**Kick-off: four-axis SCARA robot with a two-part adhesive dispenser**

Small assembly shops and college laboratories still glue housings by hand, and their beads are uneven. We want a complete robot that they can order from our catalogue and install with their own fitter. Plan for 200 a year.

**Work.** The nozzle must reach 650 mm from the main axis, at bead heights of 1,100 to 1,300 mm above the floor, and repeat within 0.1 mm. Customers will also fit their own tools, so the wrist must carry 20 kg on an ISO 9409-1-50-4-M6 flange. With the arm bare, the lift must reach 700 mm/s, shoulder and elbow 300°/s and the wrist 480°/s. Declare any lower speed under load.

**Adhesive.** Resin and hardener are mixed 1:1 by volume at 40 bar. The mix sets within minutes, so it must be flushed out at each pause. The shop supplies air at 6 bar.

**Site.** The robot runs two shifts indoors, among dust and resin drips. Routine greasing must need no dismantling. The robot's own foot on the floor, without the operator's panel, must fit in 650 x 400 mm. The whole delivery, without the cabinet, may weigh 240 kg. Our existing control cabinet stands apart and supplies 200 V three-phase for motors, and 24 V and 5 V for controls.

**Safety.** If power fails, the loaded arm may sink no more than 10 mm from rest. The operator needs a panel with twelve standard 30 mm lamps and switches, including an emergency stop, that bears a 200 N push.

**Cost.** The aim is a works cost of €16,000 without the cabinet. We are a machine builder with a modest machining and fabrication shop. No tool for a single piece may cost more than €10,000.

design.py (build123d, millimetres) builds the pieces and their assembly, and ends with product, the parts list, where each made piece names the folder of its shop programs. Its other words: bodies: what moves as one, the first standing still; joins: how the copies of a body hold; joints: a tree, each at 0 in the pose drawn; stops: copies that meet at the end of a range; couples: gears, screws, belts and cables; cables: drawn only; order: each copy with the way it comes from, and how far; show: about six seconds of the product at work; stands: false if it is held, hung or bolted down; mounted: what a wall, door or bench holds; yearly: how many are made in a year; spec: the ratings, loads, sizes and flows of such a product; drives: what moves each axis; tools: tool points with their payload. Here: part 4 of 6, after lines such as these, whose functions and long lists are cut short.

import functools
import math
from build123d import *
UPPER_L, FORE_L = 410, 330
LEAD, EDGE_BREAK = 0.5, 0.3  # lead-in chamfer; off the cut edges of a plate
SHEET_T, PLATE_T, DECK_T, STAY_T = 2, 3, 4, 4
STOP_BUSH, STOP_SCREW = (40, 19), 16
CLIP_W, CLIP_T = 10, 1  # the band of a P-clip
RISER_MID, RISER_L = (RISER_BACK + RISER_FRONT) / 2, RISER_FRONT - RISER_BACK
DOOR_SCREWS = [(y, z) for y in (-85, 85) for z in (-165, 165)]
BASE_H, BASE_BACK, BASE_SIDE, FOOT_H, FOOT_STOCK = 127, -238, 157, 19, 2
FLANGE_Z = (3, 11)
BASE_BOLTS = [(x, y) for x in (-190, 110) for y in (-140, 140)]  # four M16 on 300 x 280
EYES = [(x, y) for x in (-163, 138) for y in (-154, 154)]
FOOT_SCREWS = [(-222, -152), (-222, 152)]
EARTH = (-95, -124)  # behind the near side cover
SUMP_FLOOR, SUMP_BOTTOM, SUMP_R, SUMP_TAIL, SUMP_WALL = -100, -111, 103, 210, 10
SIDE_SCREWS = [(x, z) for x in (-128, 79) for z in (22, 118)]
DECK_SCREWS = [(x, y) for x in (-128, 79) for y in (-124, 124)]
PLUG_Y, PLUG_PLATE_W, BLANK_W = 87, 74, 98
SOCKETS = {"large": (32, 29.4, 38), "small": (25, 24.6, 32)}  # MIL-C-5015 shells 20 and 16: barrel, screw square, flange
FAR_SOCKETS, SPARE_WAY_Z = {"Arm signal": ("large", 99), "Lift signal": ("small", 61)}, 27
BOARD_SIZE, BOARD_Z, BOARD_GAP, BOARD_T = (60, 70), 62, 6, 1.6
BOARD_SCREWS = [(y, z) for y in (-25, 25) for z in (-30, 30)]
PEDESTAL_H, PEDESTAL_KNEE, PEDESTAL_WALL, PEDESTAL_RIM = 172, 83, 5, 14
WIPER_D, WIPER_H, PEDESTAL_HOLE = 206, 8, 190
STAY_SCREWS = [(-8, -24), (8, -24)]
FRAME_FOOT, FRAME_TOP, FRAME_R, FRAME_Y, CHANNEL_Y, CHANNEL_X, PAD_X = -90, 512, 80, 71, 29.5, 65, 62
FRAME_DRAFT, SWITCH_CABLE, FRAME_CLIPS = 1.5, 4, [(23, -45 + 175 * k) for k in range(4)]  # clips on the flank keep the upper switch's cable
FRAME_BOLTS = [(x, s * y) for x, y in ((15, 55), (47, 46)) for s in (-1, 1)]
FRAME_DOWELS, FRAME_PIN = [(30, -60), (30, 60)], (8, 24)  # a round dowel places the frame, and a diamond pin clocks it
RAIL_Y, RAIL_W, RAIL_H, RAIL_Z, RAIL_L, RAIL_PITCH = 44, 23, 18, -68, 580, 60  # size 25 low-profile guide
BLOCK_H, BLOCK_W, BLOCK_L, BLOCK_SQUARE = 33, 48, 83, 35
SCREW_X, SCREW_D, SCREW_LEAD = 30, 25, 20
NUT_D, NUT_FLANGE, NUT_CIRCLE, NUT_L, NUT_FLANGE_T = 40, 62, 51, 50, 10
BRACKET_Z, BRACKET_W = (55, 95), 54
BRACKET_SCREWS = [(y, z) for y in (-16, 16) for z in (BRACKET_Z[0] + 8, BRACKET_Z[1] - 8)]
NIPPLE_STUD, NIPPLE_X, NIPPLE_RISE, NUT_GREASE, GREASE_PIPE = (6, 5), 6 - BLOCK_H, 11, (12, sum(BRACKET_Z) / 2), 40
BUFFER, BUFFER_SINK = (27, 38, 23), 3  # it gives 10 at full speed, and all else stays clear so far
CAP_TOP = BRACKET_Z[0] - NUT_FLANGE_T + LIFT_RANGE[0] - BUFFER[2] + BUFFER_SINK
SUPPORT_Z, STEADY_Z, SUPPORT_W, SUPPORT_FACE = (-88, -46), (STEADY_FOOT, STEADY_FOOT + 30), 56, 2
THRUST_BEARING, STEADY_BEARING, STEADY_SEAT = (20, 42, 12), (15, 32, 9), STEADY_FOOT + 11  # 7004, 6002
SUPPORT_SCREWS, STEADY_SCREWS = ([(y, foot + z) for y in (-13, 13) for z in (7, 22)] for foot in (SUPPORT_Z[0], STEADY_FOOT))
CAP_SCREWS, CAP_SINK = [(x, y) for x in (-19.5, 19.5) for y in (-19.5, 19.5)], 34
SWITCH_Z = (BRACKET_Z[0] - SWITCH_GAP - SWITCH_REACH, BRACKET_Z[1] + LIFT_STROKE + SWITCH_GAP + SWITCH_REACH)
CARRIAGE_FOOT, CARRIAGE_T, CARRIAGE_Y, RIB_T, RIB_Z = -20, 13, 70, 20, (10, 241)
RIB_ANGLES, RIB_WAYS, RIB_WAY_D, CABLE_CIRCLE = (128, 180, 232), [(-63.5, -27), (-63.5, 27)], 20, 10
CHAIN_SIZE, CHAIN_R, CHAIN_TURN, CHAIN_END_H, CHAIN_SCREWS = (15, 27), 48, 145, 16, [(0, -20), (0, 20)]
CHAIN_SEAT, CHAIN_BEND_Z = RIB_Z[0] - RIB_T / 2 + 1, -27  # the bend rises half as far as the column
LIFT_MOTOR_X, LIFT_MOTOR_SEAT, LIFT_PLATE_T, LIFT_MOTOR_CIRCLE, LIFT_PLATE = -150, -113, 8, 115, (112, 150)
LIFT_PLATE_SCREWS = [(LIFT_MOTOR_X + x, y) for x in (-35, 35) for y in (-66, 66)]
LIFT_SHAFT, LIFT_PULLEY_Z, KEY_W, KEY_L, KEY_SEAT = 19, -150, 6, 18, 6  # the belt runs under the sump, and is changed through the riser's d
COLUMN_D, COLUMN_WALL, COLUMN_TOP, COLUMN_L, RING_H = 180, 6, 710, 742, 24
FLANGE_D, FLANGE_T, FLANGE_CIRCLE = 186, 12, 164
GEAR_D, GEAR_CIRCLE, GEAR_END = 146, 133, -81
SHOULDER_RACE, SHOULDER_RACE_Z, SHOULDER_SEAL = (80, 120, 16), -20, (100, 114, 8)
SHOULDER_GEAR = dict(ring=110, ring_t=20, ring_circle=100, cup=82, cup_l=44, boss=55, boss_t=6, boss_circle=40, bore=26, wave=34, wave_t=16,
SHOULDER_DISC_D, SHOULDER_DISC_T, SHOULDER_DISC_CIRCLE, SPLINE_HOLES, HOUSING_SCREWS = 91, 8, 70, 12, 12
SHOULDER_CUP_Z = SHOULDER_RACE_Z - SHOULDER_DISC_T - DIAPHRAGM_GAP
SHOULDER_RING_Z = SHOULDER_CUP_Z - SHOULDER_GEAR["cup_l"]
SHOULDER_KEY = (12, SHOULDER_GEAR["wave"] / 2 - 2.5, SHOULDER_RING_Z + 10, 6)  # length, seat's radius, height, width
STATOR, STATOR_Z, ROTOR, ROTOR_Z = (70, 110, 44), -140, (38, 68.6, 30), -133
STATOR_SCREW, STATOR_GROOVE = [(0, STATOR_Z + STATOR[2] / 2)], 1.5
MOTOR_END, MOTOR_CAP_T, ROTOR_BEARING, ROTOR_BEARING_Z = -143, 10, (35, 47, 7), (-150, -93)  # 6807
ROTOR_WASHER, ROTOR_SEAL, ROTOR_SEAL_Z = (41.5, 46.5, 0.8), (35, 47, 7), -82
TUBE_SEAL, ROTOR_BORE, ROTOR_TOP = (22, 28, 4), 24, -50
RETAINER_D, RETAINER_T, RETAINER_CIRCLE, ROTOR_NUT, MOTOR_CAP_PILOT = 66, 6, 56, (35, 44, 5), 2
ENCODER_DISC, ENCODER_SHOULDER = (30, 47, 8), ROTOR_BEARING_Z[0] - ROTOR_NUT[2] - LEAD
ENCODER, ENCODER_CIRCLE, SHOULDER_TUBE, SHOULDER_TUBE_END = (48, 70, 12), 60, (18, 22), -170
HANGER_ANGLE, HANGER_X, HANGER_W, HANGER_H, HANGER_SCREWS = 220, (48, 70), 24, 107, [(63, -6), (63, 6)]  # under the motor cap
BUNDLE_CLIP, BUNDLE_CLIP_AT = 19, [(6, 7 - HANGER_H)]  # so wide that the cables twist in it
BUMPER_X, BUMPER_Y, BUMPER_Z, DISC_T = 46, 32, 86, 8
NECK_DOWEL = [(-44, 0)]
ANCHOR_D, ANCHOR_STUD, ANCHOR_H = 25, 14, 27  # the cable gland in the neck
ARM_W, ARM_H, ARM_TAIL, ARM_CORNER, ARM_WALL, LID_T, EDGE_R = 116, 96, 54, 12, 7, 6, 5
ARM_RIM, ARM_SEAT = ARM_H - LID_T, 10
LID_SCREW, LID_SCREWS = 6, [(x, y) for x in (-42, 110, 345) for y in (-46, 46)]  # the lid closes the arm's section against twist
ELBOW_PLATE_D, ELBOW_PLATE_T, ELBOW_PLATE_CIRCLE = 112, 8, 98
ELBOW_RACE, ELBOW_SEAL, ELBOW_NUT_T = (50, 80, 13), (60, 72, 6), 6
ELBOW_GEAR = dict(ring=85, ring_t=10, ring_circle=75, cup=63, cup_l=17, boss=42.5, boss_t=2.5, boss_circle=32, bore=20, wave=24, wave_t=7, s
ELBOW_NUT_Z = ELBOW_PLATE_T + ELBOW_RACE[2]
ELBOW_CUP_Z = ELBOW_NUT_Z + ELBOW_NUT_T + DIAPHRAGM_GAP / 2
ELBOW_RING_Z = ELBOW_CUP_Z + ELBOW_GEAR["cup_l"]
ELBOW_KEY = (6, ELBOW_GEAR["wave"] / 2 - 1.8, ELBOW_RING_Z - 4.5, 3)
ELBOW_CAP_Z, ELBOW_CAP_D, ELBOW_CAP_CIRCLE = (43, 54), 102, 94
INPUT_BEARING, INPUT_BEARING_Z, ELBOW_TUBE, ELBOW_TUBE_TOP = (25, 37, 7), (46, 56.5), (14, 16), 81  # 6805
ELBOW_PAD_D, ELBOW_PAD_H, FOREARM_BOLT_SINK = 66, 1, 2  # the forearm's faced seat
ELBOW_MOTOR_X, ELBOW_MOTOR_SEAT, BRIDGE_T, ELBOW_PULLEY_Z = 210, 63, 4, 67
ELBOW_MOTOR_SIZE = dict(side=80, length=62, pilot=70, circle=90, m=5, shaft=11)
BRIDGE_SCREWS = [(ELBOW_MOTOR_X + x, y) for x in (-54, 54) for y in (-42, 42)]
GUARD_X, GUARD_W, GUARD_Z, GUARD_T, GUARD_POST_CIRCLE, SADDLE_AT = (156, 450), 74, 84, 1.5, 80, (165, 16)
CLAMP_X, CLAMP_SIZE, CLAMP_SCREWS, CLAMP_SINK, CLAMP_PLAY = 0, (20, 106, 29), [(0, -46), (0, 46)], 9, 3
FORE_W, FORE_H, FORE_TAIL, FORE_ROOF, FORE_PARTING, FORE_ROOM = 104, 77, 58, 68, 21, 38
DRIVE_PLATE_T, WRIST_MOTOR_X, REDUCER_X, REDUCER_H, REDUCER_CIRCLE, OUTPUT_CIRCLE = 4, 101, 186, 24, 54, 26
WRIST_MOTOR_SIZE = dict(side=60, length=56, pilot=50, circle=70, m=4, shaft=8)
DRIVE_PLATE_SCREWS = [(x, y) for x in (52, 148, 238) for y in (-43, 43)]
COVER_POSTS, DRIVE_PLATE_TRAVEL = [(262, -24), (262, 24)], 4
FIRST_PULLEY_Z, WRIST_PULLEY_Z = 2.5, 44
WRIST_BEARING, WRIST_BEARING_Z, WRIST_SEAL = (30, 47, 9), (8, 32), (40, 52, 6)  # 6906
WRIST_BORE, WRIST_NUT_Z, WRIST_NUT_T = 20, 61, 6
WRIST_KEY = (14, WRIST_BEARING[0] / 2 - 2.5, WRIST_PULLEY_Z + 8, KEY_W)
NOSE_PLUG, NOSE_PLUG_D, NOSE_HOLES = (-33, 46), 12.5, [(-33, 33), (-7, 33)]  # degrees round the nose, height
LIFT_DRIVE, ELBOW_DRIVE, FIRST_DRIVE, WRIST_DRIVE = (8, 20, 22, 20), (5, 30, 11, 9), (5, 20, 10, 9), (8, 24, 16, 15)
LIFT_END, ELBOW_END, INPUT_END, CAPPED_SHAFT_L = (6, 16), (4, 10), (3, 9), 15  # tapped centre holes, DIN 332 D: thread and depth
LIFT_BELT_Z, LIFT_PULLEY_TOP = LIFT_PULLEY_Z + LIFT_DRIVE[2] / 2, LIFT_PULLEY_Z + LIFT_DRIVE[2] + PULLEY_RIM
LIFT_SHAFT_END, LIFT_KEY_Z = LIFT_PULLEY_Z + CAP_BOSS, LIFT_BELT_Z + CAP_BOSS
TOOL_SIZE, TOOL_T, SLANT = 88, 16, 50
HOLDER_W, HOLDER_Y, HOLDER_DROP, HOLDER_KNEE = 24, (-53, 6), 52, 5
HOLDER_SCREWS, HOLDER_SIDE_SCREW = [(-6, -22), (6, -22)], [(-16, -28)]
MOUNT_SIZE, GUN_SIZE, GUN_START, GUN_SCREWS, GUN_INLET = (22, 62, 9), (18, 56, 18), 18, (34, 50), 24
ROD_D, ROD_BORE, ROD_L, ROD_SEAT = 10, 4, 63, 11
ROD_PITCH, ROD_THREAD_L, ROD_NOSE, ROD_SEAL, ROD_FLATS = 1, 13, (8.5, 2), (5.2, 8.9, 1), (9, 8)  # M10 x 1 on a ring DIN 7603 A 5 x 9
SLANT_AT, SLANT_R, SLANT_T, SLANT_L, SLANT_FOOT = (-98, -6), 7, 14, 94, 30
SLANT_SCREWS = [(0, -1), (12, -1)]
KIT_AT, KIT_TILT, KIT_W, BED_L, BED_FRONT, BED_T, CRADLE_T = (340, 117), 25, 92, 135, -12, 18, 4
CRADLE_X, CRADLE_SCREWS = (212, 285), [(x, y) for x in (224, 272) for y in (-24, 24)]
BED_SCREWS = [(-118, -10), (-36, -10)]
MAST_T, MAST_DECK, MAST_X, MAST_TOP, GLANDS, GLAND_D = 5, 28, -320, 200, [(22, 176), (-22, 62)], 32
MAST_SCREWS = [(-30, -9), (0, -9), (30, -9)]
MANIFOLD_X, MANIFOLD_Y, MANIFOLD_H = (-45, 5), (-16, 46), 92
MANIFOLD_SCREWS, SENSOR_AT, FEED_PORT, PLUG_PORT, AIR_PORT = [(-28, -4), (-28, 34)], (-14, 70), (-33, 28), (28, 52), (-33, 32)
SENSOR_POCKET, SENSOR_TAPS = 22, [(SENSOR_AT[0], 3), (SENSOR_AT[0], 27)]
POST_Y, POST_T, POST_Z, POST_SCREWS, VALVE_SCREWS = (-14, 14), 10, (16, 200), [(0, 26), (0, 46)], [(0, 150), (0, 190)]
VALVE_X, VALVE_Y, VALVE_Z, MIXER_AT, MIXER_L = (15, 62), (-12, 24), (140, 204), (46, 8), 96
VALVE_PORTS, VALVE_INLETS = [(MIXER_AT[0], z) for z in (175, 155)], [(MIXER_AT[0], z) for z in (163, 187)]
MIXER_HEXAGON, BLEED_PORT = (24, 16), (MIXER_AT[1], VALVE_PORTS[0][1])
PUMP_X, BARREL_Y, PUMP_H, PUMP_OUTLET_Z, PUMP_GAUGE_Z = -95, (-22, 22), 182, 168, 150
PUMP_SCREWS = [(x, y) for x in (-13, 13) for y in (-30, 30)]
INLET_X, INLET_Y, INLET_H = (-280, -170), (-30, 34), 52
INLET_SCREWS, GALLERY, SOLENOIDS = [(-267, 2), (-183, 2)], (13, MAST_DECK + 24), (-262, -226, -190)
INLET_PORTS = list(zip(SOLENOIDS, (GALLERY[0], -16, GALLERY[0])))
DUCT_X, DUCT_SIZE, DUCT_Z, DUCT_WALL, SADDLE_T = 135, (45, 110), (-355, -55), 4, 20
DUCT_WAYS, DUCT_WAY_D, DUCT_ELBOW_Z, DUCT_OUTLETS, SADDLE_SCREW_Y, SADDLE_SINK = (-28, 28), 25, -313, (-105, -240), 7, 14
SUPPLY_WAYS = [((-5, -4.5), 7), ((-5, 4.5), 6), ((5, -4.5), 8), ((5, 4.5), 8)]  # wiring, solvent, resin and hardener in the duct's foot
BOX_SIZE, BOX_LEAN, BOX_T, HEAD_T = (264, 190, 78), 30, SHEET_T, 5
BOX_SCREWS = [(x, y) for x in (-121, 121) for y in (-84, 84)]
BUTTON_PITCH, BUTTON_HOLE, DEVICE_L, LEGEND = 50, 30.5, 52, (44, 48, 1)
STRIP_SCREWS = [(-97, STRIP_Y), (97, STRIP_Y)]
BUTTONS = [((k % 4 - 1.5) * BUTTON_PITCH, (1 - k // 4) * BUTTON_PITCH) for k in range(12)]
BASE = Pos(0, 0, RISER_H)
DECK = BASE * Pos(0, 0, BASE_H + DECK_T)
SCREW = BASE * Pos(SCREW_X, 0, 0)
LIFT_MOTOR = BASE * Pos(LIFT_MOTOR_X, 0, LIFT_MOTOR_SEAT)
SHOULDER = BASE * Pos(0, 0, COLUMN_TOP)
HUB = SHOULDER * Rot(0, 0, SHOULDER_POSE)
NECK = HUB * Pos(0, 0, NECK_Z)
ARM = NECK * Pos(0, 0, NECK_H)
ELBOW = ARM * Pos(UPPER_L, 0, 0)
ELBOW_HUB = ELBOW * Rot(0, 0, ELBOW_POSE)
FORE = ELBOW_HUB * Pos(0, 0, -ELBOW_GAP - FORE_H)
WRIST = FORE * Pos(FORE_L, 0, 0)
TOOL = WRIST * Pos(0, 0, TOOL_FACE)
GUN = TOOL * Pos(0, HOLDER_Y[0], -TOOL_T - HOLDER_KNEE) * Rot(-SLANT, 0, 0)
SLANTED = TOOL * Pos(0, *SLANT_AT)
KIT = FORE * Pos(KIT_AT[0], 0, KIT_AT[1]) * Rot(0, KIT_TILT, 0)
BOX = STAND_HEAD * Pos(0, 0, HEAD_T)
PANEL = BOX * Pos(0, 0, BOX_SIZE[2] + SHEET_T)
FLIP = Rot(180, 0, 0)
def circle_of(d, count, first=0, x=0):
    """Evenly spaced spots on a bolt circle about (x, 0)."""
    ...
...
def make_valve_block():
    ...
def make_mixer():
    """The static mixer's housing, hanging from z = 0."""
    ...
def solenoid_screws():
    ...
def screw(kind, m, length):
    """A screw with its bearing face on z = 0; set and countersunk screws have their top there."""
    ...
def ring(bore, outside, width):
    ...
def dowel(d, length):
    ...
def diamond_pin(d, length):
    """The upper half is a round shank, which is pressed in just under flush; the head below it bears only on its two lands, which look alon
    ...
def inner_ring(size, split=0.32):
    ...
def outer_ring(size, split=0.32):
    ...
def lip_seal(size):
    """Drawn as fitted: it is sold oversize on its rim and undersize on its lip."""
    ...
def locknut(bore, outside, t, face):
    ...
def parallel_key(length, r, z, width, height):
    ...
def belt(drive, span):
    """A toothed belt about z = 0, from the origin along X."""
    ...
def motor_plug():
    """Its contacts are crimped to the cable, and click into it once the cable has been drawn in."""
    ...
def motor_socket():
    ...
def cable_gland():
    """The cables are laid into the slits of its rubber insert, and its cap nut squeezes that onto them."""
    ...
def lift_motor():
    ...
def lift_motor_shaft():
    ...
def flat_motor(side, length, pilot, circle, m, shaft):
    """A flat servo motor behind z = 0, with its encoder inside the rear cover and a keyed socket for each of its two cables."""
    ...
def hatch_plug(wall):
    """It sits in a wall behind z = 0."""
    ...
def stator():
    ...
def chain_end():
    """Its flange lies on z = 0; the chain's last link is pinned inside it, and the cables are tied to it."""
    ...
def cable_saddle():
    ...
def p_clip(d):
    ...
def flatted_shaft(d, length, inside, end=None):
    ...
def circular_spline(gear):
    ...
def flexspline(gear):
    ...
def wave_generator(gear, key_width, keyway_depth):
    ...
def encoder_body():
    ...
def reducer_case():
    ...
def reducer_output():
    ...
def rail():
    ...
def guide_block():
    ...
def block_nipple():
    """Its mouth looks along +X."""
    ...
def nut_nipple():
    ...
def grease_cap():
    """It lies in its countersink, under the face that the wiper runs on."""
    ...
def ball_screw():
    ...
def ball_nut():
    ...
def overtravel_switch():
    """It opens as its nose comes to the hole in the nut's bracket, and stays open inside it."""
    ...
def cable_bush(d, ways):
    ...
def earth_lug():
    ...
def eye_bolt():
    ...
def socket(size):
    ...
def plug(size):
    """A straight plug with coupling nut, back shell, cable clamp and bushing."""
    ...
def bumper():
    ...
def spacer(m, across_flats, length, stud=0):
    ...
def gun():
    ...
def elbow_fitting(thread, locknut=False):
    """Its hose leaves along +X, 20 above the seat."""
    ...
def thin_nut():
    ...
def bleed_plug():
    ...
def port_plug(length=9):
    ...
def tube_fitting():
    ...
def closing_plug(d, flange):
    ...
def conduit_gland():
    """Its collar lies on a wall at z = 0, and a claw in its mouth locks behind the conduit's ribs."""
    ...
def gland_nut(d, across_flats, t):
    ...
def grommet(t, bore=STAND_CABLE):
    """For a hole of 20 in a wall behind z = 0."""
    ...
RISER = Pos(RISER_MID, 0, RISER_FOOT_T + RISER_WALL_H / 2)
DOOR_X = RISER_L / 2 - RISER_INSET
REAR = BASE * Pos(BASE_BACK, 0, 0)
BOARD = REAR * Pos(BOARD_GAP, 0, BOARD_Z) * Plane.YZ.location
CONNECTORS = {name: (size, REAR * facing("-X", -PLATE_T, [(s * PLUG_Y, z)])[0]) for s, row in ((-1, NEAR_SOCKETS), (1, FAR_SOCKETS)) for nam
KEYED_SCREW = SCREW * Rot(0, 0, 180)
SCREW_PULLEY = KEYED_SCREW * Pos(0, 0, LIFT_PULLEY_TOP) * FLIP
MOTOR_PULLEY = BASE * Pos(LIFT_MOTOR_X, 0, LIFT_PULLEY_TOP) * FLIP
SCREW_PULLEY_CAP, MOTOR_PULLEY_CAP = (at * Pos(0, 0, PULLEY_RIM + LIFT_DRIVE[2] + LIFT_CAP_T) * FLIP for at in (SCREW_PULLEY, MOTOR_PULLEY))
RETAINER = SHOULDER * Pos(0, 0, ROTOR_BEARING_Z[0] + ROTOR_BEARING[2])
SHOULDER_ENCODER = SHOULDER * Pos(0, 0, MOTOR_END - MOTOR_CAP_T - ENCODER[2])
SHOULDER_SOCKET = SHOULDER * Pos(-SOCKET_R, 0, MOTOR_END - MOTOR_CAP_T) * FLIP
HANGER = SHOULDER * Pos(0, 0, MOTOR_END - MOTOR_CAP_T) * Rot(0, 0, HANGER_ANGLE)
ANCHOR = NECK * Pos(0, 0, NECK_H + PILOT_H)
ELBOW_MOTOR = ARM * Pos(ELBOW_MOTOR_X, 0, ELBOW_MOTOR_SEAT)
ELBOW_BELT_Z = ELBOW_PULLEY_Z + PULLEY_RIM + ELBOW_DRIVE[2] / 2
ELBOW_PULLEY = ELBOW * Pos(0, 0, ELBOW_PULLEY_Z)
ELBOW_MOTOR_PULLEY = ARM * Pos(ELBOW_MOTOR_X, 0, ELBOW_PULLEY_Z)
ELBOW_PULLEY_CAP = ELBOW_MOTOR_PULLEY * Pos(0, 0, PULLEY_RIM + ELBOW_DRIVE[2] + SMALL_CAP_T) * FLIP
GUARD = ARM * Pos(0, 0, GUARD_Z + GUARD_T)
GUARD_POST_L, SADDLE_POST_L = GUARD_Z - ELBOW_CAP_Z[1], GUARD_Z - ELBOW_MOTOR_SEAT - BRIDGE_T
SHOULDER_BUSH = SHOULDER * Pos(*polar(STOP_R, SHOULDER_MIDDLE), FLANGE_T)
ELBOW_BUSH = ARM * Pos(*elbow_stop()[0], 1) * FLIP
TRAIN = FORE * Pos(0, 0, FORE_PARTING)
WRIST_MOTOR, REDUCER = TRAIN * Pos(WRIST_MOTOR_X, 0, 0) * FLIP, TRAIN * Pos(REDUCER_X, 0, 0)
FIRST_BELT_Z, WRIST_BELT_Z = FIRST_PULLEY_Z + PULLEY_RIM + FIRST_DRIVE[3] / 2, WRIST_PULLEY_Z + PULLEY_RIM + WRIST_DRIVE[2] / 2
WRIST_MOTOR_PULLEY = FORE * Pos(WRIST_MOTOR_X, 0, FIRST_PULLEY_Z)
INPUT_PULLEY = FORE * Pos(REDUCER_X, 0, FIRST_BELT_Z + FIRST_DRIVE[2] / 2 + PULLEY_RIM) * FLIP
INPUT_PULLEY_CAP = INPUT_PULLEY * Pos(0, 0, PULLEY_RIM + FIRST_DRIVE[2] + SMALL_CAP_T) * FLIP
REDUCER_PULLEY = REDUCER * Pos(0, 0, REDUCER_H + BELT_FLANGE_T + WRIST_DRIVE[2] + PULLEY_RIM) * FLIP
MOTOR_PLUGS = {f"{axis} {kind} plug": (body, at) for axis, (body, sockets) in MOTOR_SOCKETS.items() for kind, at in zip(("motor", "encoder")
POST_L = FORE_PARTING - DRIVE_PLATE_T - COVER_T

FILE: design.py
SLANT_HEAD_Z = slant_point(SLANT_L)[1] + 26
HEAD_FITTING = SLANTED * Pos(SLANT_T / 2, slant_point(SLANT_L)[0] + 23, SLANT_HEAD_Z)
INLET_TOP = MAST_DECK + INLET_H
PUMP = KIT * Pos(PUMP_X, 0, 0)
ACTUATOR = KIT * Pos(*MIXER_AT, VALVE_Z[1])
OUTLET = KIT * Pos(*MIXER_AT, VALVE_Z[0] - MIXER_L) * FLIP * Rot(0, 0, 80)
DUCT = SHOULDER * Pos(DUCT_X, 0, 0)
DUCT_PORT = DUCT * facing("-Y", -DUCT_SIZE[1] / 2, [(0, DUCT_ELBOW_Z)])[0]
DUCT_ELBOW = DUCT_PORT * Rot(0, 0, -70)
EARTH_SEAT = BASE * Pos(*EARTH, FLANGE_Z[1])
ROD_FITTING = SLANTED * slant_rod() * Pos(0, 0, ROD_SEAT - ROD_L) * FLIP
MIXER = KIT * Pos(*MIXER_AT, VALVE_Z[0])
AIR_ELBOW = KIT * facing("-Y", MANIFOLD_Y[0], [AIR_PORT])[0] * Rot(0, 0, 140)
DEVICES = {"Lamp": (0, 1, 2, 4, 5), "Clear lamp": (3, 7), "Push button": (6, 10), "Selector": (9,)}
MUSHROOMS = {"Start button": (8,), "Stop button": (11,)}

PLACES = {
    "Riser wall": [RISER, RISER * Rot(0, 0, 180)],
    "Riser door": [RISER * Rot(0, 0, turn) * Pos(DOOR_X, 0, 0) * Plane.YZ.location for turn in (180, 0)],
    "Side cover": [BASE * Pos(0, y, 0) for y in (-BASE_SIDE, BASE_SIDE + SHEET_T)],
    "Cover stay": within(DECK, stay_places()[0]),
    "Cover lug": within(DECK, stay_places()[1]),
    "Eye bolt": within(BASE, facing("+Z", FOOT_H, EYES)),
    **{f"{name} {half}": [at] for name, (_, at) in CONNECTORS.items() for half in ("socket", "plug")},
    "Board spacer": within(BOARD, facing("+Z", -BOARD_GAP, BOARD_SCREWS)),

    **{name: within(BASE, facing("+Z", FRAME_FOOT - FRAME_PIN[1] / 2, [spot])) for name, spot in zip(("Frame dowel", "Diamond pin"), FRAME_DOWELS)},
    "Rail": [BASE * Pos(0, y, 0) for y in (-RAIL_Y, RAIL_Y)],
    "Guide block": [BASE * Pos(0, y, z) * Rot(90 - 90 * way, 0, 0) for y, z, way in block_ports()],
    "Block nipple": [BASE * Plane((NIPPLE_X, y, z + way * BLOCK_L / 2), (0, y, 0), (0, 0, way)).location for y, z, way in block_ports()],
    "Grease cap": within(SHOULDER, grease_holes()),
    **{name: [at] for name, (_, at) in MOTOR_PLUGS.items()},
    "Thrust bearing": [SCREW * Pos(0, 0, SUPPORT_Z[1] - k * THRUST_BEARING[2]) for k in (2, 1)],
    "Buffer": [SCREW * Pos(0, 0, z) for z in (CAP_TOP - BUFFER_SINK, STEADY_Z[0] + BUFFER_SINK - BUFFER[2])],
    "Overtravel switch": [BASE * Pos(SUPPORT_FACE, 0, SWITCH_Z[0]), BASE * Pos(SUPPORT_FACE, 0, SWITCH_Z[1]) * FLIP],
    "Frame clip": within(BASE, frame_clips()),
    "Bundle clip": within(HANGER, hanger_clip()),
    "Cable bush": within(BASE, facing("+Z", RIB_Z[1], RIB_WAYS)),
    "Moving chain end": [BASE * at * FLIP for at in chain_legs(0, CHAIN_SEAT)],
    "Fixed chain end": within(DECK, chain_legs(2 * CHAIN_R, 0)),
    "Duct gland": [DUCT * at * Rot(0, 0, 90) for at in facing("+Y", DUCT_SIZE[1] / 2, [(0, z) for z in DUCT_OUTLETS])],
    "Duct gland nut": [DUCT * at * Rot(0, 0, 90) for at in facing("-Y", DUCT_SIZE[1] / 2 - DUCT_WALL, [(0, z) for z in DUCT_OUTLETS])],  # the duct's walls keep it from turning
    "Duct plug": within(DUCT, facing("+Z", DUCT_Z[1], [(0, y) for y in DUCT_WAYS])),
    "Duct saddle": [SHOULDER * Pos(0, 0, DUCT_Z[0]), SHOULDER * Pos(0, 0, DUCT_Z[1]) * FLIP],
    "Rotor bearing": [SHOULDER * Pos(0, 0, z) for z in ROTOR_BEARING_Z],
    "Bumper": within(NECK, facing("+X", BUMPER_X, bumper_spots())),
    "Input bearing": [ELBOW * Pos(0, 0, z) for z in INPUT_BEARING_Z],
    "Elbow spacer": [ELBOW * Pos(0, 0, z + INPUT_BEARING[2]) for z in INPUT_BEARING_Z],
    "Guard post": within(ELBOW, facing("+Z", ELBOW_CAP_Z[1], guard_posts())),
    "Saddle post": within(ARM, facing("+Z", ELBOW_MOTOR_SEAT + BRIDGE_T, saddle_posts())),
    "Wrist bearing": [WRIST * Pos(0, 0, z) for z in WRIST_BEARING_Z],
    "Cover post": within(TRAIN, facing("-Z", -DRIVE_PLATE_T, COVER_POSTS)),
    "Pressure sensor": within(KIT, facing("-Y", MANIFOLD_Y[0], [SENSOR_AT]) + facing("+Y", MANIFOLD_Y[1], [SENSOR_AT])),
    "Gauge fitting": within(KIT, facing("+Z", MANIFOLD_H, SENSOR_TAPS)),
    "Ball valve": within(KIT, facing("+Z", INLET_TOP, INLET_PORTS)),
    "Solenoid valve": [KIT * Pos(x, INLET_Y[1], MAST_DECK) for x in SOLENOIDS[:2]],
    "Pump elbow": [PUMP * Pos(0, y, PUMP_H) * Rot(0, 0, 180) for y in BARREL_Y],
    "Inlet elbow": [KIT * Pos(x, y, INLET_TOP + 34) * Rot(0, 0, turn) for (x, y), turn in zip(INLET_PORTS, (-90, 0, 75))],
    "Valve elbow": [KIT * at * Rot(0, 0, 180) for at in facing("-Y", VALVE_Y[0], VALVE_INLETS)],
    "Purge fitting": within(KIT, facing("+Y", VALVE_Y[1], VALVE_PORTS)),
    "Port plug": within(KIT, facing("+X", MANIFOLD_X[1], [PLUG_PORT]) + facing("-X", INLET_X[0], [GALLERY])),
    "Bracket fitting": [HEAD_FITTING, ROD_FITTING],
    "Conduit gland": within(KIT, facing("-X", MAST_X - MAST_T, GLANDS)),
    "Gland nut": within(KIT, facing("+X", MAST_X, GLANDS)),
    "Box spacer": within(BOX, facing("+Z", BOX_T, BOX_SCREWS)),
    "Legend plate": within(PANEL, facing("+Z", 0, BUTTONS)),
    "Ring nut": within(PANEL, facing("+Z", LEGEND[2], [BUTTONS[k] for spots in DEVICES.values() for k in spots]) + facing("-Z", -SHEET_T, [BUTTONS[k] for k, in MUSHROOMS.values()])),
    **{name: within(PANEL, facing("+Z", LEGEND[2] * (name in MUSHROOMS), [BUTTONS[k] for k in spots])) for name, spots in (DEVICES | MUSHROOMS).items()},
}
PLACES |= {name + " race": PLACES[name] for name in ("Thrust bearing", "Rotor bearing", "Input bearing", "Wrist bearing")}

CAP, BUTTON, SUNK, SET = "ISO4762", "ISO7380", "ISO10642", "ISO4026"


def set_screw(pulley, drive, on, length):
    """A set screw whose tip bears at radius on."""
    return SET, 4, length, within(pulley, set_screw_seat(drive, on + length))


# Screws in the drives and links are of class 12.9; these and all set screws go in with threadlocker.
SCREWS = {  # name: body, standard, thread, length, places
    "Door screw": ("base", BUTTON, 4, 6, [at * s for at in PLACES["Riser door"] for s in facing("+Z", SHEET_T, DOOR_SCREWS)]),
    "Base bolt": ("base", CAP, 16, 35, within(BASE, facing("+Z", FOOT_H, BASE_BOLTS))),
    "Foot screw": ("base", CAP, 10, 35, within(BASE, facing("+Z", FOOT_H, FOOT_SCREWS))),
    "Earth screw": ("base", CAP, 6, 8, [EARTH_SEAT * Pos(0, 0, 1)]),
    "Side screw": ("base", BUTTON, 4, 10, within(BASE, facing("-Y", -BASE_SIDE - SHEET_T, SIDE_SCREWS) + facing("+Y", BASE_SIDE + SHEET_T, SIDE_SCREWS))),
    "Plate screw": ("base", BUTTON, 4, 10, within(REAR, facing("-X", -PLATE_T, plate_screws()))),
    "Socket screw": ("base", BUTTON, 3, 6, [at * s for size, at in CONNECTORS.values() for s in facing("+Z", 2.5, square_of(SOCKETS[size][1]))]),
    "Board screw": ("base", CAP, 3, 6, within(BOARD, facing("+Z", BOARD_T, BOARD_SCREWS))),
    "Deck screw": ("base", BUTTON, 5, 12, within(DECK, facing("+Z", 0, DECK_SCREWS))),
    "Stay screw": ("base", CAP, 4, 8, [at * s for at in PLACES["Cover stay"] + PLACES["Cover lug"] for s in facing("+Z", STAY_T, STAY_SCREWS)]),
    "Chain screw": ("base", CAP, 4, 8, chain_screws(PLACES["Fixed chain end"], 3)),
    "Pedestal screw": ("base", BUTTON, 4, 10, within(DECK, pedestal_screws())),
    "Frame bolt": ("base", CAP, 12, 40, within(BASE, facing("-Z", SUMP_BOTTOM, FRAME_BOLTS))),
    "Rail screw": ("base", CAP, 6, 20, within(BASE, facing("-X", 9 - RAIL_H, rail_screws()))),
    "Support screw": ("base", CAP, 6, 18, within(BASE, facing("+X", FRAME_R - 8, SUPPORT_SCREWS + STEADY_SCREWS))),
    "Cap screw": ("base", CAP, 5, 35, within(SCREW, facing("+Z", CAP_TOP - CAP_SINK, CAP_SCREWS))),
    "Switch screw": ("base", CAP, 3, 12, within(BASE, facing("-X", SUPPORT_FACE - 7, [s for z in SWITCH_Z for s in switch_screws(z)]))),
    "Frame clip screw": ("base", BUTTON, 4, 8, [at * Pos(0, 0, 2 * CLIP_T) for at in PLACES["Frame clip"]]),
    "Lift motor screw": ("base", CAP, 8, 20, within(LIFT_MOTOR, facing("+Z", 11, motor_screws(LIFT_MOTOR_CIRCLE)))),
    "Lift plate screw": ("base", CAP, 6, 20, within(BASE, facing("-Z", LIFT_MOTOR_SEAT - LIFT_PLATE_T, LIFT_PLATE_SCREWS))),
    "Screw pulley set screw": ("lift screw", *set_screw(SCREW_PULLEY, LIFT_DRIVE, 12, 10)),
    "Motor pulley set screw": ("lift rotor", *set_screw(MOTOR_PULLEY, LIFT_DRIVE, 12, 10)),
    "Screw end bolt": ("lift screw", CAP, LIFT_END[0], 16, [SCREW_PULLEY_CAP * FLIP]),
    "Motor end bolt": ("lift rotor", CAP, LIFT_END[0], 16, [MOTOR_PULLEY_CAP * FLIP]),
    "Screw pulley screw": ("lift screw", CAP, 4, 10, within(SCREW_PULLEY_CAP, facing("-Z", 0, lift_cap_screws()))),
    "Motor pulley screw": ("lift rotor", CAP, 4, 10, within(MOTOR_PULLEY_CAP, facing("-Z", 0, lift_cap_screws()))),
    "Nut screw": ("column", CAP, 6, 20, within(SCREW, facing("-Z", BRACKET_Z[0] - NUT_FLANGE_T, nut_screws()))),
    "Bracket screw": ("column", CAP, 8, 25, within(BASE, facing("-X", 1 - BLOCK_H - CARRIAGE_T, BRACKET_SCREWS))),
    "Block screw": ("column", CAP, 6, 16, within(BASE, facing("-X", 6 - BLOCK_H - CARRIAGE_T, block_screws()))),
    "Rib screw": ("column", CAP, 4, 10, chain_screws(PLACES["Moving chain end"], 3)),
    "Column screw": ("column", SUNK, 8, 16, within(BASE, column_screws(COLUMN_D / 2 - LEAD))),
    "Saddle screw": ("column", CAP, 6, 60, within(SHOULDER, saddle_screws(DUCT_X + DUCT_SIZE[0] / 2 - SADDLE_SINK))),
    "Flange bolt": ("column", CAP, 8, 18, within(SHOULDER, facing("+Z", FLANGE_T - 6, circle_of(FLANGE_CIRCLE, 8, 22.5)))),
    "Housing screw": ("column", CAP, 6, 18, within(SHOULDER, facing("+Z", FLANGE_T - 6, housing_screws()))),
    "Shoulder spline screw": ("column", CAP, 5, 30, within(SHOULDER, facing("-Z", SHOULDER_RING_Z, circle_of(SHOULDER_GEAR["ring_circle"], SPLINE_HOLES)))),
    "Tie screw": ("column", CAP, 6, 80, within(SHOULDER, facing("-Z", MOTOR_END - MOTOR_CAP_T, circle_of(GEAR_CIRCLE, 6)))),
    "Retainer screw": ("column", SUNK, 3, 10, within(RETAINER, facing("+Z", RETAINER_T, retainer_screws()))),
    "Stator screw": ("column", SET, 6, 16, within(SHOULDER, facing("+Y", STATOR[1] / 2 - STATOR_GROOVE + 16, STATOR_SCREW))),
    "Shoulder stop screw": ("column", CAP, STOP_SCREW, 30, [SHOULDER_BUSH * Pos(0, 0, STOP_BUSH[1])]),
    "Encoder screw": ("column", CAP, 3, 14, within(SHOULDER, facing("-Z", MOTOR_END - MOTOR_CAP_T - ENCODER[2] + 3, circle_of(ENCODER_CIRCLE, 3)))),
    "Hanger screw": ("column", CAP, 4, 10, within(HANGER, facing("-Z", -PLATE_T, HANGER_SCREWS))),
    "Bundle clip screw": ("column", BUTTON, 4, 8, [at * Pos(0, 0, 2 * CLIP_T) for at in PLACES["Bundle clip"]]),
    "Shoulder cup screw": ("upper arm", CAP, 8, 20, within(HUB, facing("-Z", SHOULDER_CUP_Z - SHOULDER_GEAR["boss_t"], boss_screws(SHOULDER_GEAR)))),
    "Disc screw": ("upper arm", SUNK, 5, 18, within(HUB, facing("-Z", SHOULDER_RACE_Z - SHOULDER_DISC_T, disc_screws()))),
    "Elbow stop screw": ("upper arm", CAP, STOP_SCREW, 40, [ELBOW_BUSH * Pos(0, 0, STOP_BUSH[1])]),
    "Neck bolt": ("upper arm", CAP, 8, 130, within(ARM, facing("+Z", ARM_SEAT, neck_bolts()))),
    "Lid screw": ("upper arm", SUNK, LID_SCREW, 20, within(ARM, facing("+Z", ARM_H, LID_SCREWS))),
    "Clamp screw": ("upper arm", CAP, 5, 25, within(ARM * Pos(CLAMP_X, 0, ARM_H), facing("+Z", CLAMP_SIZE[2] - CLAMP_SINK, CLAMP_SCREWS))),
    "Elbow plate screw": ("upper arm", SUNK, 5, 16, within(ELBOW, facing("-Z", 0, circle_of(ELBOW_PLATE_CIRCLE, 8)))),
    "Elbow spline screw": ("upper arm", CAP, 4, 18, within(ELBOW, facing("-Z", ELBOW_RING_Z - ELBOW_GEAR["ring_t"], circle_of(ELBOW_GEAR["ring_circle"], SPLINE_HOLES)))),
    "Elbow cap screw": ("upper arm", CAP, 4, 20, within(ELBOW, facing("+Z", ELBOW_CAP_Z[1], circle_of(ELBOW_CAP_CIRCLE, 8, 22.5)))),
    "Elbow motor screw": ("upper arm", CAP, 5, 12, within(ELBOW_MOTOR, facing("+Z", BRIDGE_T, motor_screws(ELBOW_MOTOR_SIZE["circle"])))),
    "Bridge screw": ("upper arm", CAP, 5, 14, within(ARM, facing("+Z", ELBOW_MOTOR_SEAT + BRIDGE_T, BRIDGE_SCREWS))),
    "Guard screw": ("upper arm", BUTTON, 4, 8, within(GUARD, facing("+Z", 0, guard_posts(UPPER_L)) + facing("+Z", 1.5, saddle_posts()))),
    "Elbow pulley set screw": ("elbow input", *set_screw(ELBOW_PULLEY, ELBOW_DRIVE, INPUT_BEARING[0] / 2 - 1, 8)),
    "Elbow motor set screw": ("elbow rotor", *set_screw(ELBOW_MOTOR_PULLEY, ELBOW_DRIVE, ELBOW_MOTOR_SIZE["shaft"] / 2 - 1, 12)),
    "Elbow end screw": ("elbow rotor", SUNK, ELBOW_END[0], 12, [ELBOW_PULLEY_CAP * FLIP]),
    "Elbow cup screw": ("forearm", CAP, 5, 12, within(ELBOW_HUB, facing("+Z", ELBOW_CUP_Z + ELBOW_GEAR["boss_t"], boss_screws(ELBOW_GEAR)))),
    "Forearm bolt": ("forearm", CAP, 6, 18, within(FORE, facing("-Z", FORE_ROOF + FOREARM_BOLT_SINK, forearm_bolts()))),
    "Drive plate screw": ("forearm", CAP, 5, 14, within(TRAIN, facing("-Z", -DRIVE_PLATE_T, DRIVE_PLATE_SCREWS))),
    "Wrist motor screw": ("forearm", CAP, 4, 10, within(TRAIN, facing("-Z", -DRIVE_PLATE_T, motor_screws(WRIST_MOTOR_SIZE["circle"], WRIST_MOTOR_X)))),
    "Reducer screw": ("forearm", SUNK, 4, 12, within(REDUCER, facing("-Z", -DRIVE_PLATE_T, motor_screws(REDUCER_CIRCLE)))),
    "Wrist housing screw": ("forearm", SUNK, 4, 18, within(WRIST, facing("-Z", 0, wrist_screws()))),
    "Cover screw": ("forearm", BUTTON, 4, 8, within(FORE, cover_screws(FORE_W / 2) + facing("-Z", 0, COVER_POSTS))),
    "Wrist motor set screw": ("wrist rotor", *set_screw(WRIST_MOTOR_PULLEY, FIRST_DRIVE, 3, 8)),
    "Input set screw": ("reducer input", *set_screw(INPUT_PULLEY * Rot(0, 0, 180), FIRST_DRIVE, 3, 8)),
    "Input end screw": ("reducer input", SUNK, INPUT_END[0], 10, [INPUT_PULLEY_CAP * FLIP]),
    "Output screw": ("reducer output", CAP, 4, 20, within(REDUCER_PULLEY, facing("-Z", 6, circle_of(OUTPUT_CIRCLE, 6)))),
    "Tool screw": ("wrist", CAP, 6, 18, within(TOOL, facing("-Z", 6 - TOOL_T, tool_screws()))),
    "Holder screw": ("wrist", CAP, 5, 20, within(TOOL, facing("+Z", -6, HOLDER_SCREWS))),
    "Gun screw": ("wrist", CAP, 4, 35, within(GUN, facing("-Z", -MOUNT_SIZE[2] - GUN_SIZE[2], [(0, y) for y in GUN_SCREWS]))),
    "Holder side screw": ("wrist", BUTTON, 4, 6, within(TOOL * Pos(0, 0, -TOOL_T), facing("+X", HOLDER_W / 2, HOLDER_SIDE_SCREW))),
    "Slant screw": ("wrist", CAP, 5, 25, within(SLANTED, facing("-X", -SLANT_T, SLANT_SCREWS))),
    "Head screw": ("wrist", CAP, 4, 20, within(SLANTED, facing("+Z", SLANT_HEAD_Z - 5, head_screws()))),
    "Cradle screw": ("forearm", CAP, 6, 12, within(FORE, facing("+Z", FORE_H + CRADLE_T, CRADLE_SCREWS))),
    "Bed screw": ("forearm", BUTTON, 5, 12, within(KIT, facing("+Y", KIT_W / 2 + CRADLE_T, BED_SCREWS) + facing("-Y", -KIT_W / 2 - CRADLE_T, BED_SCREWS))),
    "Mast screw": ("forearm", CAP, 6, 16, within(KIT, facing("-X", -BED_L - MAST_T, MAST_SCREWS))),
    "Manifold screw": ("forearm", CAP, 6, 30, within(KIT, facing("-Z", -BED_T, MANIFOLD_SCREWS))),
    "Pump screw": ("forearm", CAP, 6, 30, within(PUMP, facing("-Z", -BED_T, PUMP_SCREWS))),
    "Post screw": ("forearm", CAP, 6, 14, within(KIT, facing("+X", MANIFOLD_X[1] + POST_T - 6, POST_SCREWS))),
    "Valve screw": ("forearm", CAP, 6, 20, within(KIT, facing("-X", MANIFOLD_X[1], VALVE_SCREWS))),
    "Inlet screw": ("forearm", CAP, 6, 16, within(KIT, facing("-Z", MAST_DECK - MAST_T, INLET_SCREWS))),
    "Solenoid screw": ("forearm", CAP, 3, 25, within(KIT, facing("+Y", INLET_Y[1] + 18, solenoid_screws()))),
    "Strip screw": ("base", CAP, 4, 10, within(BOX, facing("+Z", BOX_T + 4, STRIP_SCREWS))),
    "Faceplate screw": ("base", BUTTON, 5, 10, within(PANEL, facing("+Z", 0, BOX_SCREWS))),
}


def placed(name, piece):
    return [at * piece for at in PLACES[name]]


def screws(name):
    _, kind, m, length, places = SCREWS[name]
    return [at * screw(kind, m, length) for at in places]


if __name__ == "__main__":
    assembly = Compound(children=[
        Pos(RISER_MID, 0, 0) * make_riser_foot(),  # Riser foot-1
        *placed("Riser wall", make_riser_wall()),  # Riser wall
        BASE * make_riser_top(),  # Riser top-1
        *placed("Riser door", make_riser_door()),  # Riser door
        BASE * make_base(),  # Base-1
        *placed("Eye bolt", eye_bolt()),  # Eye bolt
        EARTH_SEAT * earth_lug(),  # Earth lug-1
        *placed("Side cover", make_side_cover()),  # Side cover
        REAR * Pos(0, -PLUG_Y, 0) * make_power_plate(),  # Power plate-1
        REAR * Pos(0, PLUG_Y, 0) * make_signal_plate(),  # Signal plate-1
        REAR * make_board_plate(),  # Board plate-1
        *placed("Board spacer", spacer(3, 5.5, BOARD_GAP, 3)),  # Board spacer
        BOARD * make_junction_board(),  # Junction board-1
        *placed("Arm power socket", socket("large")),  # Arm power socket
        *placed("Lift power socket", socket("large")),  # Lift power socket
        *placed("Supply socket", socket("small")),  # Supply socket
        *placed("Arm signal socket", socket("large")),  # Arm signal socket
        *placed("Lift signal socket", socket("small")),  # Lift signal socket
        *placed("Arm power plug", plug("large")),  # Arm power plug
        *placed("Lift power plug", plug("large")),  # Lift power plug
        *placed("Supply plug", plug("small")),  # Supply plug
        *placed("Arm signal plug", plug("large")),  # Arm signal plug
        *placed("Lift signal plug", plug("small")),  # Lift signal plug
        REAR * facing("-X", -PLATE_T, [(PLUG_Y, SPARE_WAY_Z)])[0] * port_plug(12),  # Spare plug-1
        REAR * facing("+X", 0, [(PLUG_Y, SPARE_WAY_Z)])[0] * thin_nut(),  # Spare nut-1
        DECK * make_deck(),  # Deck-1
        *placed("Cover stay", make_cover_stay()),  # Cover stay
        *placed("Cover lug", make_cover_lug()),  # Cover lug
        DECK * make_pedestal(),  # Pedestal-1
        DECK * Pos(0, 0, PEDESTAL_H) * FLIP * lip_seal((COLUMN_D, WIPER_D, WIPER_H)),  # Wiper-1

        BASE * make_lift_frame(),  # Lift frame-1
        *placed("Frame dowel", dowel(*FRAME_PIN)),  # Frame dowel
        *placed("Diamond pin", diamond_pin(*FRAME_PIN)),  # Diamond pin
        *placed("Rail", rail()),  # Rail
        *placed("Guide block", guide_block()),  # Guide block
        *placed("Block nipple", block_nipple()),  # Block nipple
        SCREW * make_screw_support(),  # Screw support-1
        SCREW * make_bearing_cap(),  # Bearing cap-1
        SCREW * make_screw_steady(),  # Screw steady-1
        *placed("Thrust bearing", outer_ring(THRUST_BEARING)),  # Thrust bearing
        *placed("Thrust bearing race", inner_ring(THRUST_BEARING)),  # Thrust bearing race
        SCREW * Pos(0, 0, STEADY_SEAT) * outer_ring(STEADY_BEARING),  # Steady bearing-1
        SCREW * Pos(0, 0, STEADY_SEAT) * inner_ring(STEADY_BEARING),  # Steady bearing race-1
        KEYED_SCREW * ball_screw(),  # Ball screw-1
        SCREW * Pos(0, 0, BRACKET_Z[0]) * ball_nut(),  # Ball nut-1
        PLACES["Thrust bearing"][0] * FLIP * locknut(THRUST_BEARING[0], 32, 8, 26),  # Screw locknut-1
        *placed("Buffer", ring(*BUFFER)),  # Buffer
        *placed("Overtravel switch", overtravel_switch()),  # Overtravel switch
        *placed("Frame clip", p_clip(SWITCH_CABLE)),  # Frame clip
        SCREW * make_nut_bracket(),  # Nut bracket-1
        BASE * facing("-X", -BLOCK_H, [NUT_GREASE])[0] * nut_nipple(),  # Nut nipple-1
        BASE * make_carriage(),  # Carriage-1
        *placed("Cable bush", cable_bush(RIB_WAY_D, [(spot, 7) for spot in circle_of(CABLE_CIRCLE, 3)])),  # Cable bush
        *placed("Moving chain end", chain_end()),  # Moving chain end
        *placed("Fixed chain end", chain_end()),  # Fixed chain end
        SCREW_PULLEY * make_lift_pulley(),  # Screw pulley-1
        SCREW_PULLEY_CAP * make_lift_pulley_cap(),  # Screw pulley cap-1
        KEYED_SCREW * parallel_key(KEY_L, KEY_SEAT, LIFT_KEY_Z, KEY_W, KEY_W),  # Screw key-1
        SCREW * Pos(0, 0, LIFT_BELT_Z) * belt(LIFT_DRIVE, LIFT_MOTOR_X - SCREW_X),  # Lift belt-1
        MOTOR_PULLEY * make_lift_pulley(),  # Motor pulley-1
        MOTOR_PULLEY_CAP * make_lift_pulley_cap(),  # Motor pulley cap-1
        BASE * Pos(LIFT_MOTOR_X, 0, 0) * parallel_key(KEY_L, KEY_SEAT, LIFT_KEY_Z, KEY_W, KEY_W),  # Motor key-1
        LIFT_MOTOR * make_lift_motor_plate(),  # Lift motor plate-1
        LIFT_MOTOR * lift_motor(),  # Lift motor-1
        LIFT_MOTOR * lift_motor_shaft(),  # Lift motor shaft-1
        *placed("Lift motor plug", motor_plug()),  # Lift motor plug
        *placed("Lift encoder plug", motor_plug()),  # Lift encoder plug

        SHOULDER * make_column_tube(),  # Column tube-1
        SHOULDER * make_column_ring(),  # Column ring-1
        *placed("Grease cap", grease_cap()),  # Grease cap
        *placed("Duct saddle", make_duct_saddle()),  # Duct saddle
        DUCT * make_duct(),  # Duct-1
        DUCT_ELBOW * elbow_fitting(20, locknut=True),  # Duct elbow-1
        DUCT_PORT * Pos(0, 0, -DUCT_WALL) * FLIP * thin_nut(),  # Duct nut-1
        *placed("Duct gland", conduit_gland()),  # Duct gland

        *placed("Duct gland nut", gland_nut(GLAND_D, 36, 6)),  # Duct gland nut
        *placed("Duct plug", closing_plug(DUCT_WAY_D, 30)),  # Duct plug
        DUCT * Pos(0, DUCT_WAYS[1], DUCT_Z[0] + 10) * cable_bush(DUCT_WAY_D, SUPPLY_WAYS),  # Duct bush-1
        SHOULDER * make_column_flange(),  # Column flange-1
        SHOULDER_BUSH * ring(STOP_SCREW + 0.2, *STOP_BUSH),  # Shoulder stop-1
        SHOULDER * Pos(0, 0, FLANGE_T) * FLIP * lip_seal(SHOULDER_SEAL),  # Shoulder seal-1
        SHOULDER * make_gear_housing(),  # Gear housing-1
        SHOULDER * Pos(0, 0, SHOULDER_RACE_Z) * outer_ring(SHOULDER_RACE, 0.5),  # Shoulder bearing-1
        SHOULDER * Pos(0, 0, SHOULDER_RACE_Z) * inner_ring(SHOULDER_RACE, 0.5),  # Shoulder bearing race-1
        SHOULDER * Pos(0, 0, SHOULDER_RING_Z) * circular_spline(SHOULDER_GEAR),  # Shoulder circular spline-1
        HUB * Pos(0, 0, SHOULDER_CUP_Z) * FLIP * flexspline(SHOULDER_GEAR),  # Shoulder flexspline-1
        SHOULDER * Pos(0, 0, SHOULDER_RING_Z + 2) * wave_generator(SHOULDER_GEAR, SHOULDER_KEY[3], 1.7),  # Shoulder wave generator-1
        SHOULDER * parallel_key(*SHOULDER_KEY, 4),  # Shoulder key-1
        SHOULDER * make_motor_housing(),  # Motor housing-1
        SHOULDER * Pos(0, 0, STATOR_Z) * stator(),  # Shoulder stator-1
        SHOULDER * Pos(0, 0, ROTOR_Z) * ring(*ROTOR),  # Shoulder rotor-1
        SHOULDER * make_rotor_shaft(),  # Rotor shaft-1
        *placed("Rotor bearing", outer_ring(ROTOR_BEARING)),  # Rotor bearing
        *placed("Rotor bearing race", inner_ring(ROTOR_BEARING)),  # Rotor bearing race
        PLACES["Rotor bearing"][1] * Pos(0, 0, ROTOR_BEARING[2]) * ring(*ROTOR_WASHER),  # Rotor washer-1
        SHOULDER * Pos(0, 0, ROTOR_SEAL_Z) * lip_seal(ROTOR_SEAL),  # Rotor seal-1
        SHOULDER * Pos(0, 0, ROTOR_TOP - TUBE_SEAL[2]) * lip_seal(TUBE_SEAL),  # Tube seal-1
        SHOULDER * make_motor_cap(),  # Motor cap-1
        RETAINER * make_bearing_retainer(),  # Bearing retainer-1
        PLACES["Rotor bearing"][0] * FLIP * locknut(*ROTOR_NUT, 38),  # Rotor locknut-1
        SHOULDER_SOCKET * motor_socket(),  # Shoulder socket-1
        SHOULDER_ENCODER * encoder_body(),  # Shoulder encoder-1
        SHOULDER * Pos(0, 0, ENCODER_SHOULDER) * FLIP * ring(*ENCODER_DISC),  # Encoder disc-1
        *placed("Shoulder motor plug", motor_plug()),  # Shoulder motor plug
        *placed("Shoulder encoder plug", motor_plug()),  # Shoulder encoder plug
        HANGER * make_cable_hanger(),  # Cable hanger-1
        *placed("Bundle clip", p_clip(BUNDLE_CLIP)),  # Bundle clip
        HUB * make_shoulder_hub(),  # Shoulder hub-1
        HUB * Pos(0, 0, SHOULDER_RACE_Z - SHOULDER_DISC_T) * make_shoulder_clamp_disc(),  # Shoulder clamp disc-1
        HUB * make_shoulder_cable_tube(),  # Shoulder cable tube-1

        NECK * make_neck(),  # Neck-1
        *placed("Bumper", bumper()),  # Bumper
        ANCHOR * Pos(0, 0, -DISC_T) * make_cable_disc(),  # Cable disc-1
        ANCHOR * cable_gland(),  # Cable gland-1
        ANCHOR * Pos(0, 0, -DISC_T) * FLIP * gland_nut(ANCHOR_D, 30, 5),  # Cable gland nut-1
        ARM * make_upper_arm(),  # Upper arm-1
        ARM * Pos(*NECK_DOWEL[0], -8) * dowel(6, 16),  # Neck dowel-1
        ELBOW_BUSH * ring(STOP_SCREW + 0.2, *STOP_BUSH),  # Elbow stop-1
        ARM * Pos(ELBOW_MOTOR_X, 0, 1) * FLIP * hatch_plug(ARM_WALL - 1),  # Arm plug-1
        ARM * Pos(0, 0, ARM_RIM) * make_arm_lid(),  # Arm lid-1
        ARM * Pos(CLAMP_X, 0, ARM_H) * make_conduit_clamp(),  # Conduit clamp-1
        ELBOW_MOTOR * make_motor_bridge(),  # Motor bridge-1
        ELBOW_MOTOR * flat_motor(**ELBOW_MOTOR_SIZE),  # Elbow motor-1
        ELBOW_MOTOR * flatted_shaft(ELBOW_MOTOR_SIZE["shaft"], CAPPED_SHAFT_L, 24.9, ELBOW_END),  # Elbow motor shaft-1
        *placed("Elbow motor plug", motor_plug()),  # Elbow motor plug
        *placed("Elbow encoder plug", motor_plug()),  # Elbow encoder plug
        ELBOW_MOTOR_PULLEY * make_elbow_motor_pulley(),  # Elbow motor pulley-1
        ELBOW_PULLEY_CAP * make_elbow_pulley_cap(),  # Elbow pulley cap-1
        ELBOW * Pos(0, 0, ELBOW_BELT_Z) * belt(ELBOW_DRIVE, ELBOW_MOTOR_X - UPPER_L),  # Elbow belt-1
        ELBOW_PULLEY * make_elbow_pulley(),  # Elbow pulley-1
        *placed("Elbow spacer", make_elbow_spacer()),  # Elbow spacer
        ELBOW * make_elbow_shaft(),  # Elbow shaft-1
        *placed("Input bearing", outer_ring(INPUT_BEARING)),  # Input bearing
        *placed("Input bearing race", inner_ring(INPUT_BEARING)),  # Input bearing race
        ELBOW * make_elbow_cap(),  # Elbow cap-1
        ELBOW * Pos(0, 0, ELBOW_RING_Z - ELBOW_GEAR["ring_t"]) * circular_spline(ELBOW_GEAR),  # Elbow circular spline-1
        ELBOW_HUB * Pos(0, 0, ELBOW_CUP_Z) * flexspline(ELBOW_GEAR),  # Elbow flexspline-1
        ELBOW * Pos(0, 0, ELBOW_RING_Z - 1 - ELBOW_GEAR["wave_t"]) * wave_generator(ELBOW_GEAR, ELBOW_KEY[3], 1.4),  # Elbow wave generator-1
        ELBOW * parallel_key(*ELBOW_KEY, 3),  # Elbow key-1
        ELBOW * Pos(0, 0, ELBOW_PLATE_T) * outer_ring(ELBOW_RACE, 0.5),  # Elbow bearing-1
        ELBOW * Pos(0, 0, ELBOW_PLATE_T) * inner_ring(ELBOW_RACE, 0.5),  # Elbow bearing race-1
        ELBOW * make_elbow_plate(),  # Elbow plate-1
        ELBOW * lip_seal(ELBOW_SEAL),  # Elbow seal-1
        ELBOW_HUB * make_elbow_hub(),  # Elbow hub-1
        ELBOW_HUB * Pos(0, 0, ELBOW_NUT_Z) * locknut(ELBOW_RACE[0], 64, ELBOW_NUT_T, 57),  # Elbow locknut-1
        ELBOW_HUB * make_elbow_cable_tube(),  # Elbow cable tube-1
        *placed("Guard post", spacer(4, 7, GUARD_POST_L, 6)),  # Guard post
        *placed("Saddle post", spacer(4, 7, SADDLE_POST_L, 4)),  # Saddle post
        ARM * Pos(0, 0, GUARD_Z) * make_belt_guard(),  # Belt guard-1
        GUARD * Pos(UPPER_L, 0, 0) * grommet(GUARD_T, ELBOW_TUBE[0]),  # Guard grommet-1
        GUARD * Pos(SADDLE_AT[0], 0, 0) * cable_saddle(),  # Cable saddle-1

        FORE * make_forearm(),  # Forearm-1
        FORE * make_forearm_cover(),  # Forearm cover-1
        FORE * Pos(WRIST_MOTOR_X, 0, FORE_H) * hatch_plug(FORE_H - FORE_ROOF),  # Forearm plug-1
        FORE * on_nose(*NOSE_PLUG, FORE_W / 2 - 1.5) * closing_plug(NOSE_PLUG_D, 0),  # Nose plug-1
        *placed("Cover post", spacer(4, 7, POST_L, 4)),  # Cover post
        TRAIN * make_drive_plate(),  # Drive plate-1
        WRIST_MOTOR * flat_motor(**WRIST_MOTOR_SIZE),  # Wrist motor-1
        WRIST_MOTOR * flatted_shaft(WRIST_MOTOR_SIZE["shaft"], 18, 24.9),  # Wrist motor shaft-1
        *placed("Wrist motor plug", motor_plug()),  # Wrist motor plug
        *placed("Wrist encoder plug", motor_plug()),  # Wrist encoder plug
        WRIST_MOTOR_PULLEY * make_small_pulley(),  # Wrist motor pulley-1
        FORE * Pos(WRIST_MOTOR_X, 0, FIRST_BELT_Z) * belt(FIRST_DRIVE, REDUCER_X - WRIST_MOTOR_X),  # First belt-1
        INPUT_PULLEY * Rot(0, 0, 180) * make_small_pulley(),  # Input pulley-1
        INPUT_PULLEY_CAP * make_input_pulley_cap(),  # Input pulley cap-1
        REDUCER * reducer_case(),  # Wrist reducer-1
        REDUCER * FLIP * Rot(0, 0, 180) * flatted_shaft(8, CAPPED_SHAFT_L, 10, INPUT_END),  # Reducer input-1
        REDUCER * reducer_output(),  # Reducer output-1
        REDUCER * Pos(0, 0, REDUCER_H) * make_belt_flange(),  # Belt flange-1
        REDUCER_PULLEY * make_reducer_pulley(),  # Reducer pulley-1
        WRIST * Pos(0, 0, WRIST_BELT_Z) * belt(WRIST_DRIVE, REDUCER_X - FORE_L),  # Wrist belt-1
        WRIST * make_wrist_housing(),  # Wrist housing-1
        WRIST * lip_seal(WRIST_SEAL),  # Wrist seal-1
        *placed("Wrist bearing", outer_ring(WRIST_BEARING)),  # Wrist bearing
        *placed("Wrist bearing race", inner_ring(WRIST_BEARING)),  # Wrist bearing race
        WRIST * make_wrist_shaft(),  # Wrist shaft-1
        WRIST * Pos(0, 0, WRIST_BEARING_Z[0] + WRIST_BEARING[2]) * make_wrist_sleeve(),  # Wrist sleeve-1
        WRIST * Pos(0, 0, WRIST_BEARING_Z[1] + WRIST_BEARING[2]) * make_wrist_spacer(),  # Wrist spacer-1
        WRIST * parallel_key(*WRIST_KEY, 4),  # Wrist key-1
        WRIST * Pos(0, 0, WRIST_PULLEY_Z) * make_wrist_pulley(),  # Wrist pulley-1
        WRIST * Pos(0, 0, WRIST_NUT_Z) * locknut(WRIST_BEARING[0], 45, WRIST_NUT_T, 38),  # Wrist locknut-1
        WRIST * Pos(0, 0, FORE_H) * make_wrist_cap(),  # Wrist cap-1

        TOOL * make_tool_plate(),  # Tool plate-1
        TOOL * Pos(*tool_dowel()[0], -7) * dowel(6, 14),  # Tool dowel-1
        TOOL * Pos(0, 0, -TOOL_T) * make_gun_holder(),  # Gun holder-1
        GUN * make_gun_mount(),  # Gun mount-1
        GUN * Pos(0, 0, -MOUNT_SIZE[2]) * gun(),  # Gun-1
        SLANTED * make_slant_frame(),  # Slant frame-1
        SLANTED * make_slant_head(),  # Slant head-1
        SLANTED * slant_rod() * make_slant_rod(),  # Slant rod-1
        SLANTED * slant_rod() * Pos(0, 0, ROD_SEAT) * ring(*ROD_SEAL),  # Rod seal-1
        *placed("Bracket fitting", tube_fitting()),  # Bracket fitting

        FORE * make_cradle(),  # Cradle-1
        KIT * make_bed(),  # Bed-1
        KIT * make_mast(),  # Mast-1
        KIT * make_manifold(),  # Manifold-1
        KIT * make_valve_post(),  # Valve post-1
        KIT * make_valve_block(),  # Valve block-1
        KIT * facing("+X", VALVE_X[1], [BLEED_PORT])[0] * bleed_plug(),  # Bleed plug-1
        MIXER * make_mixer(),  # Mixer-1
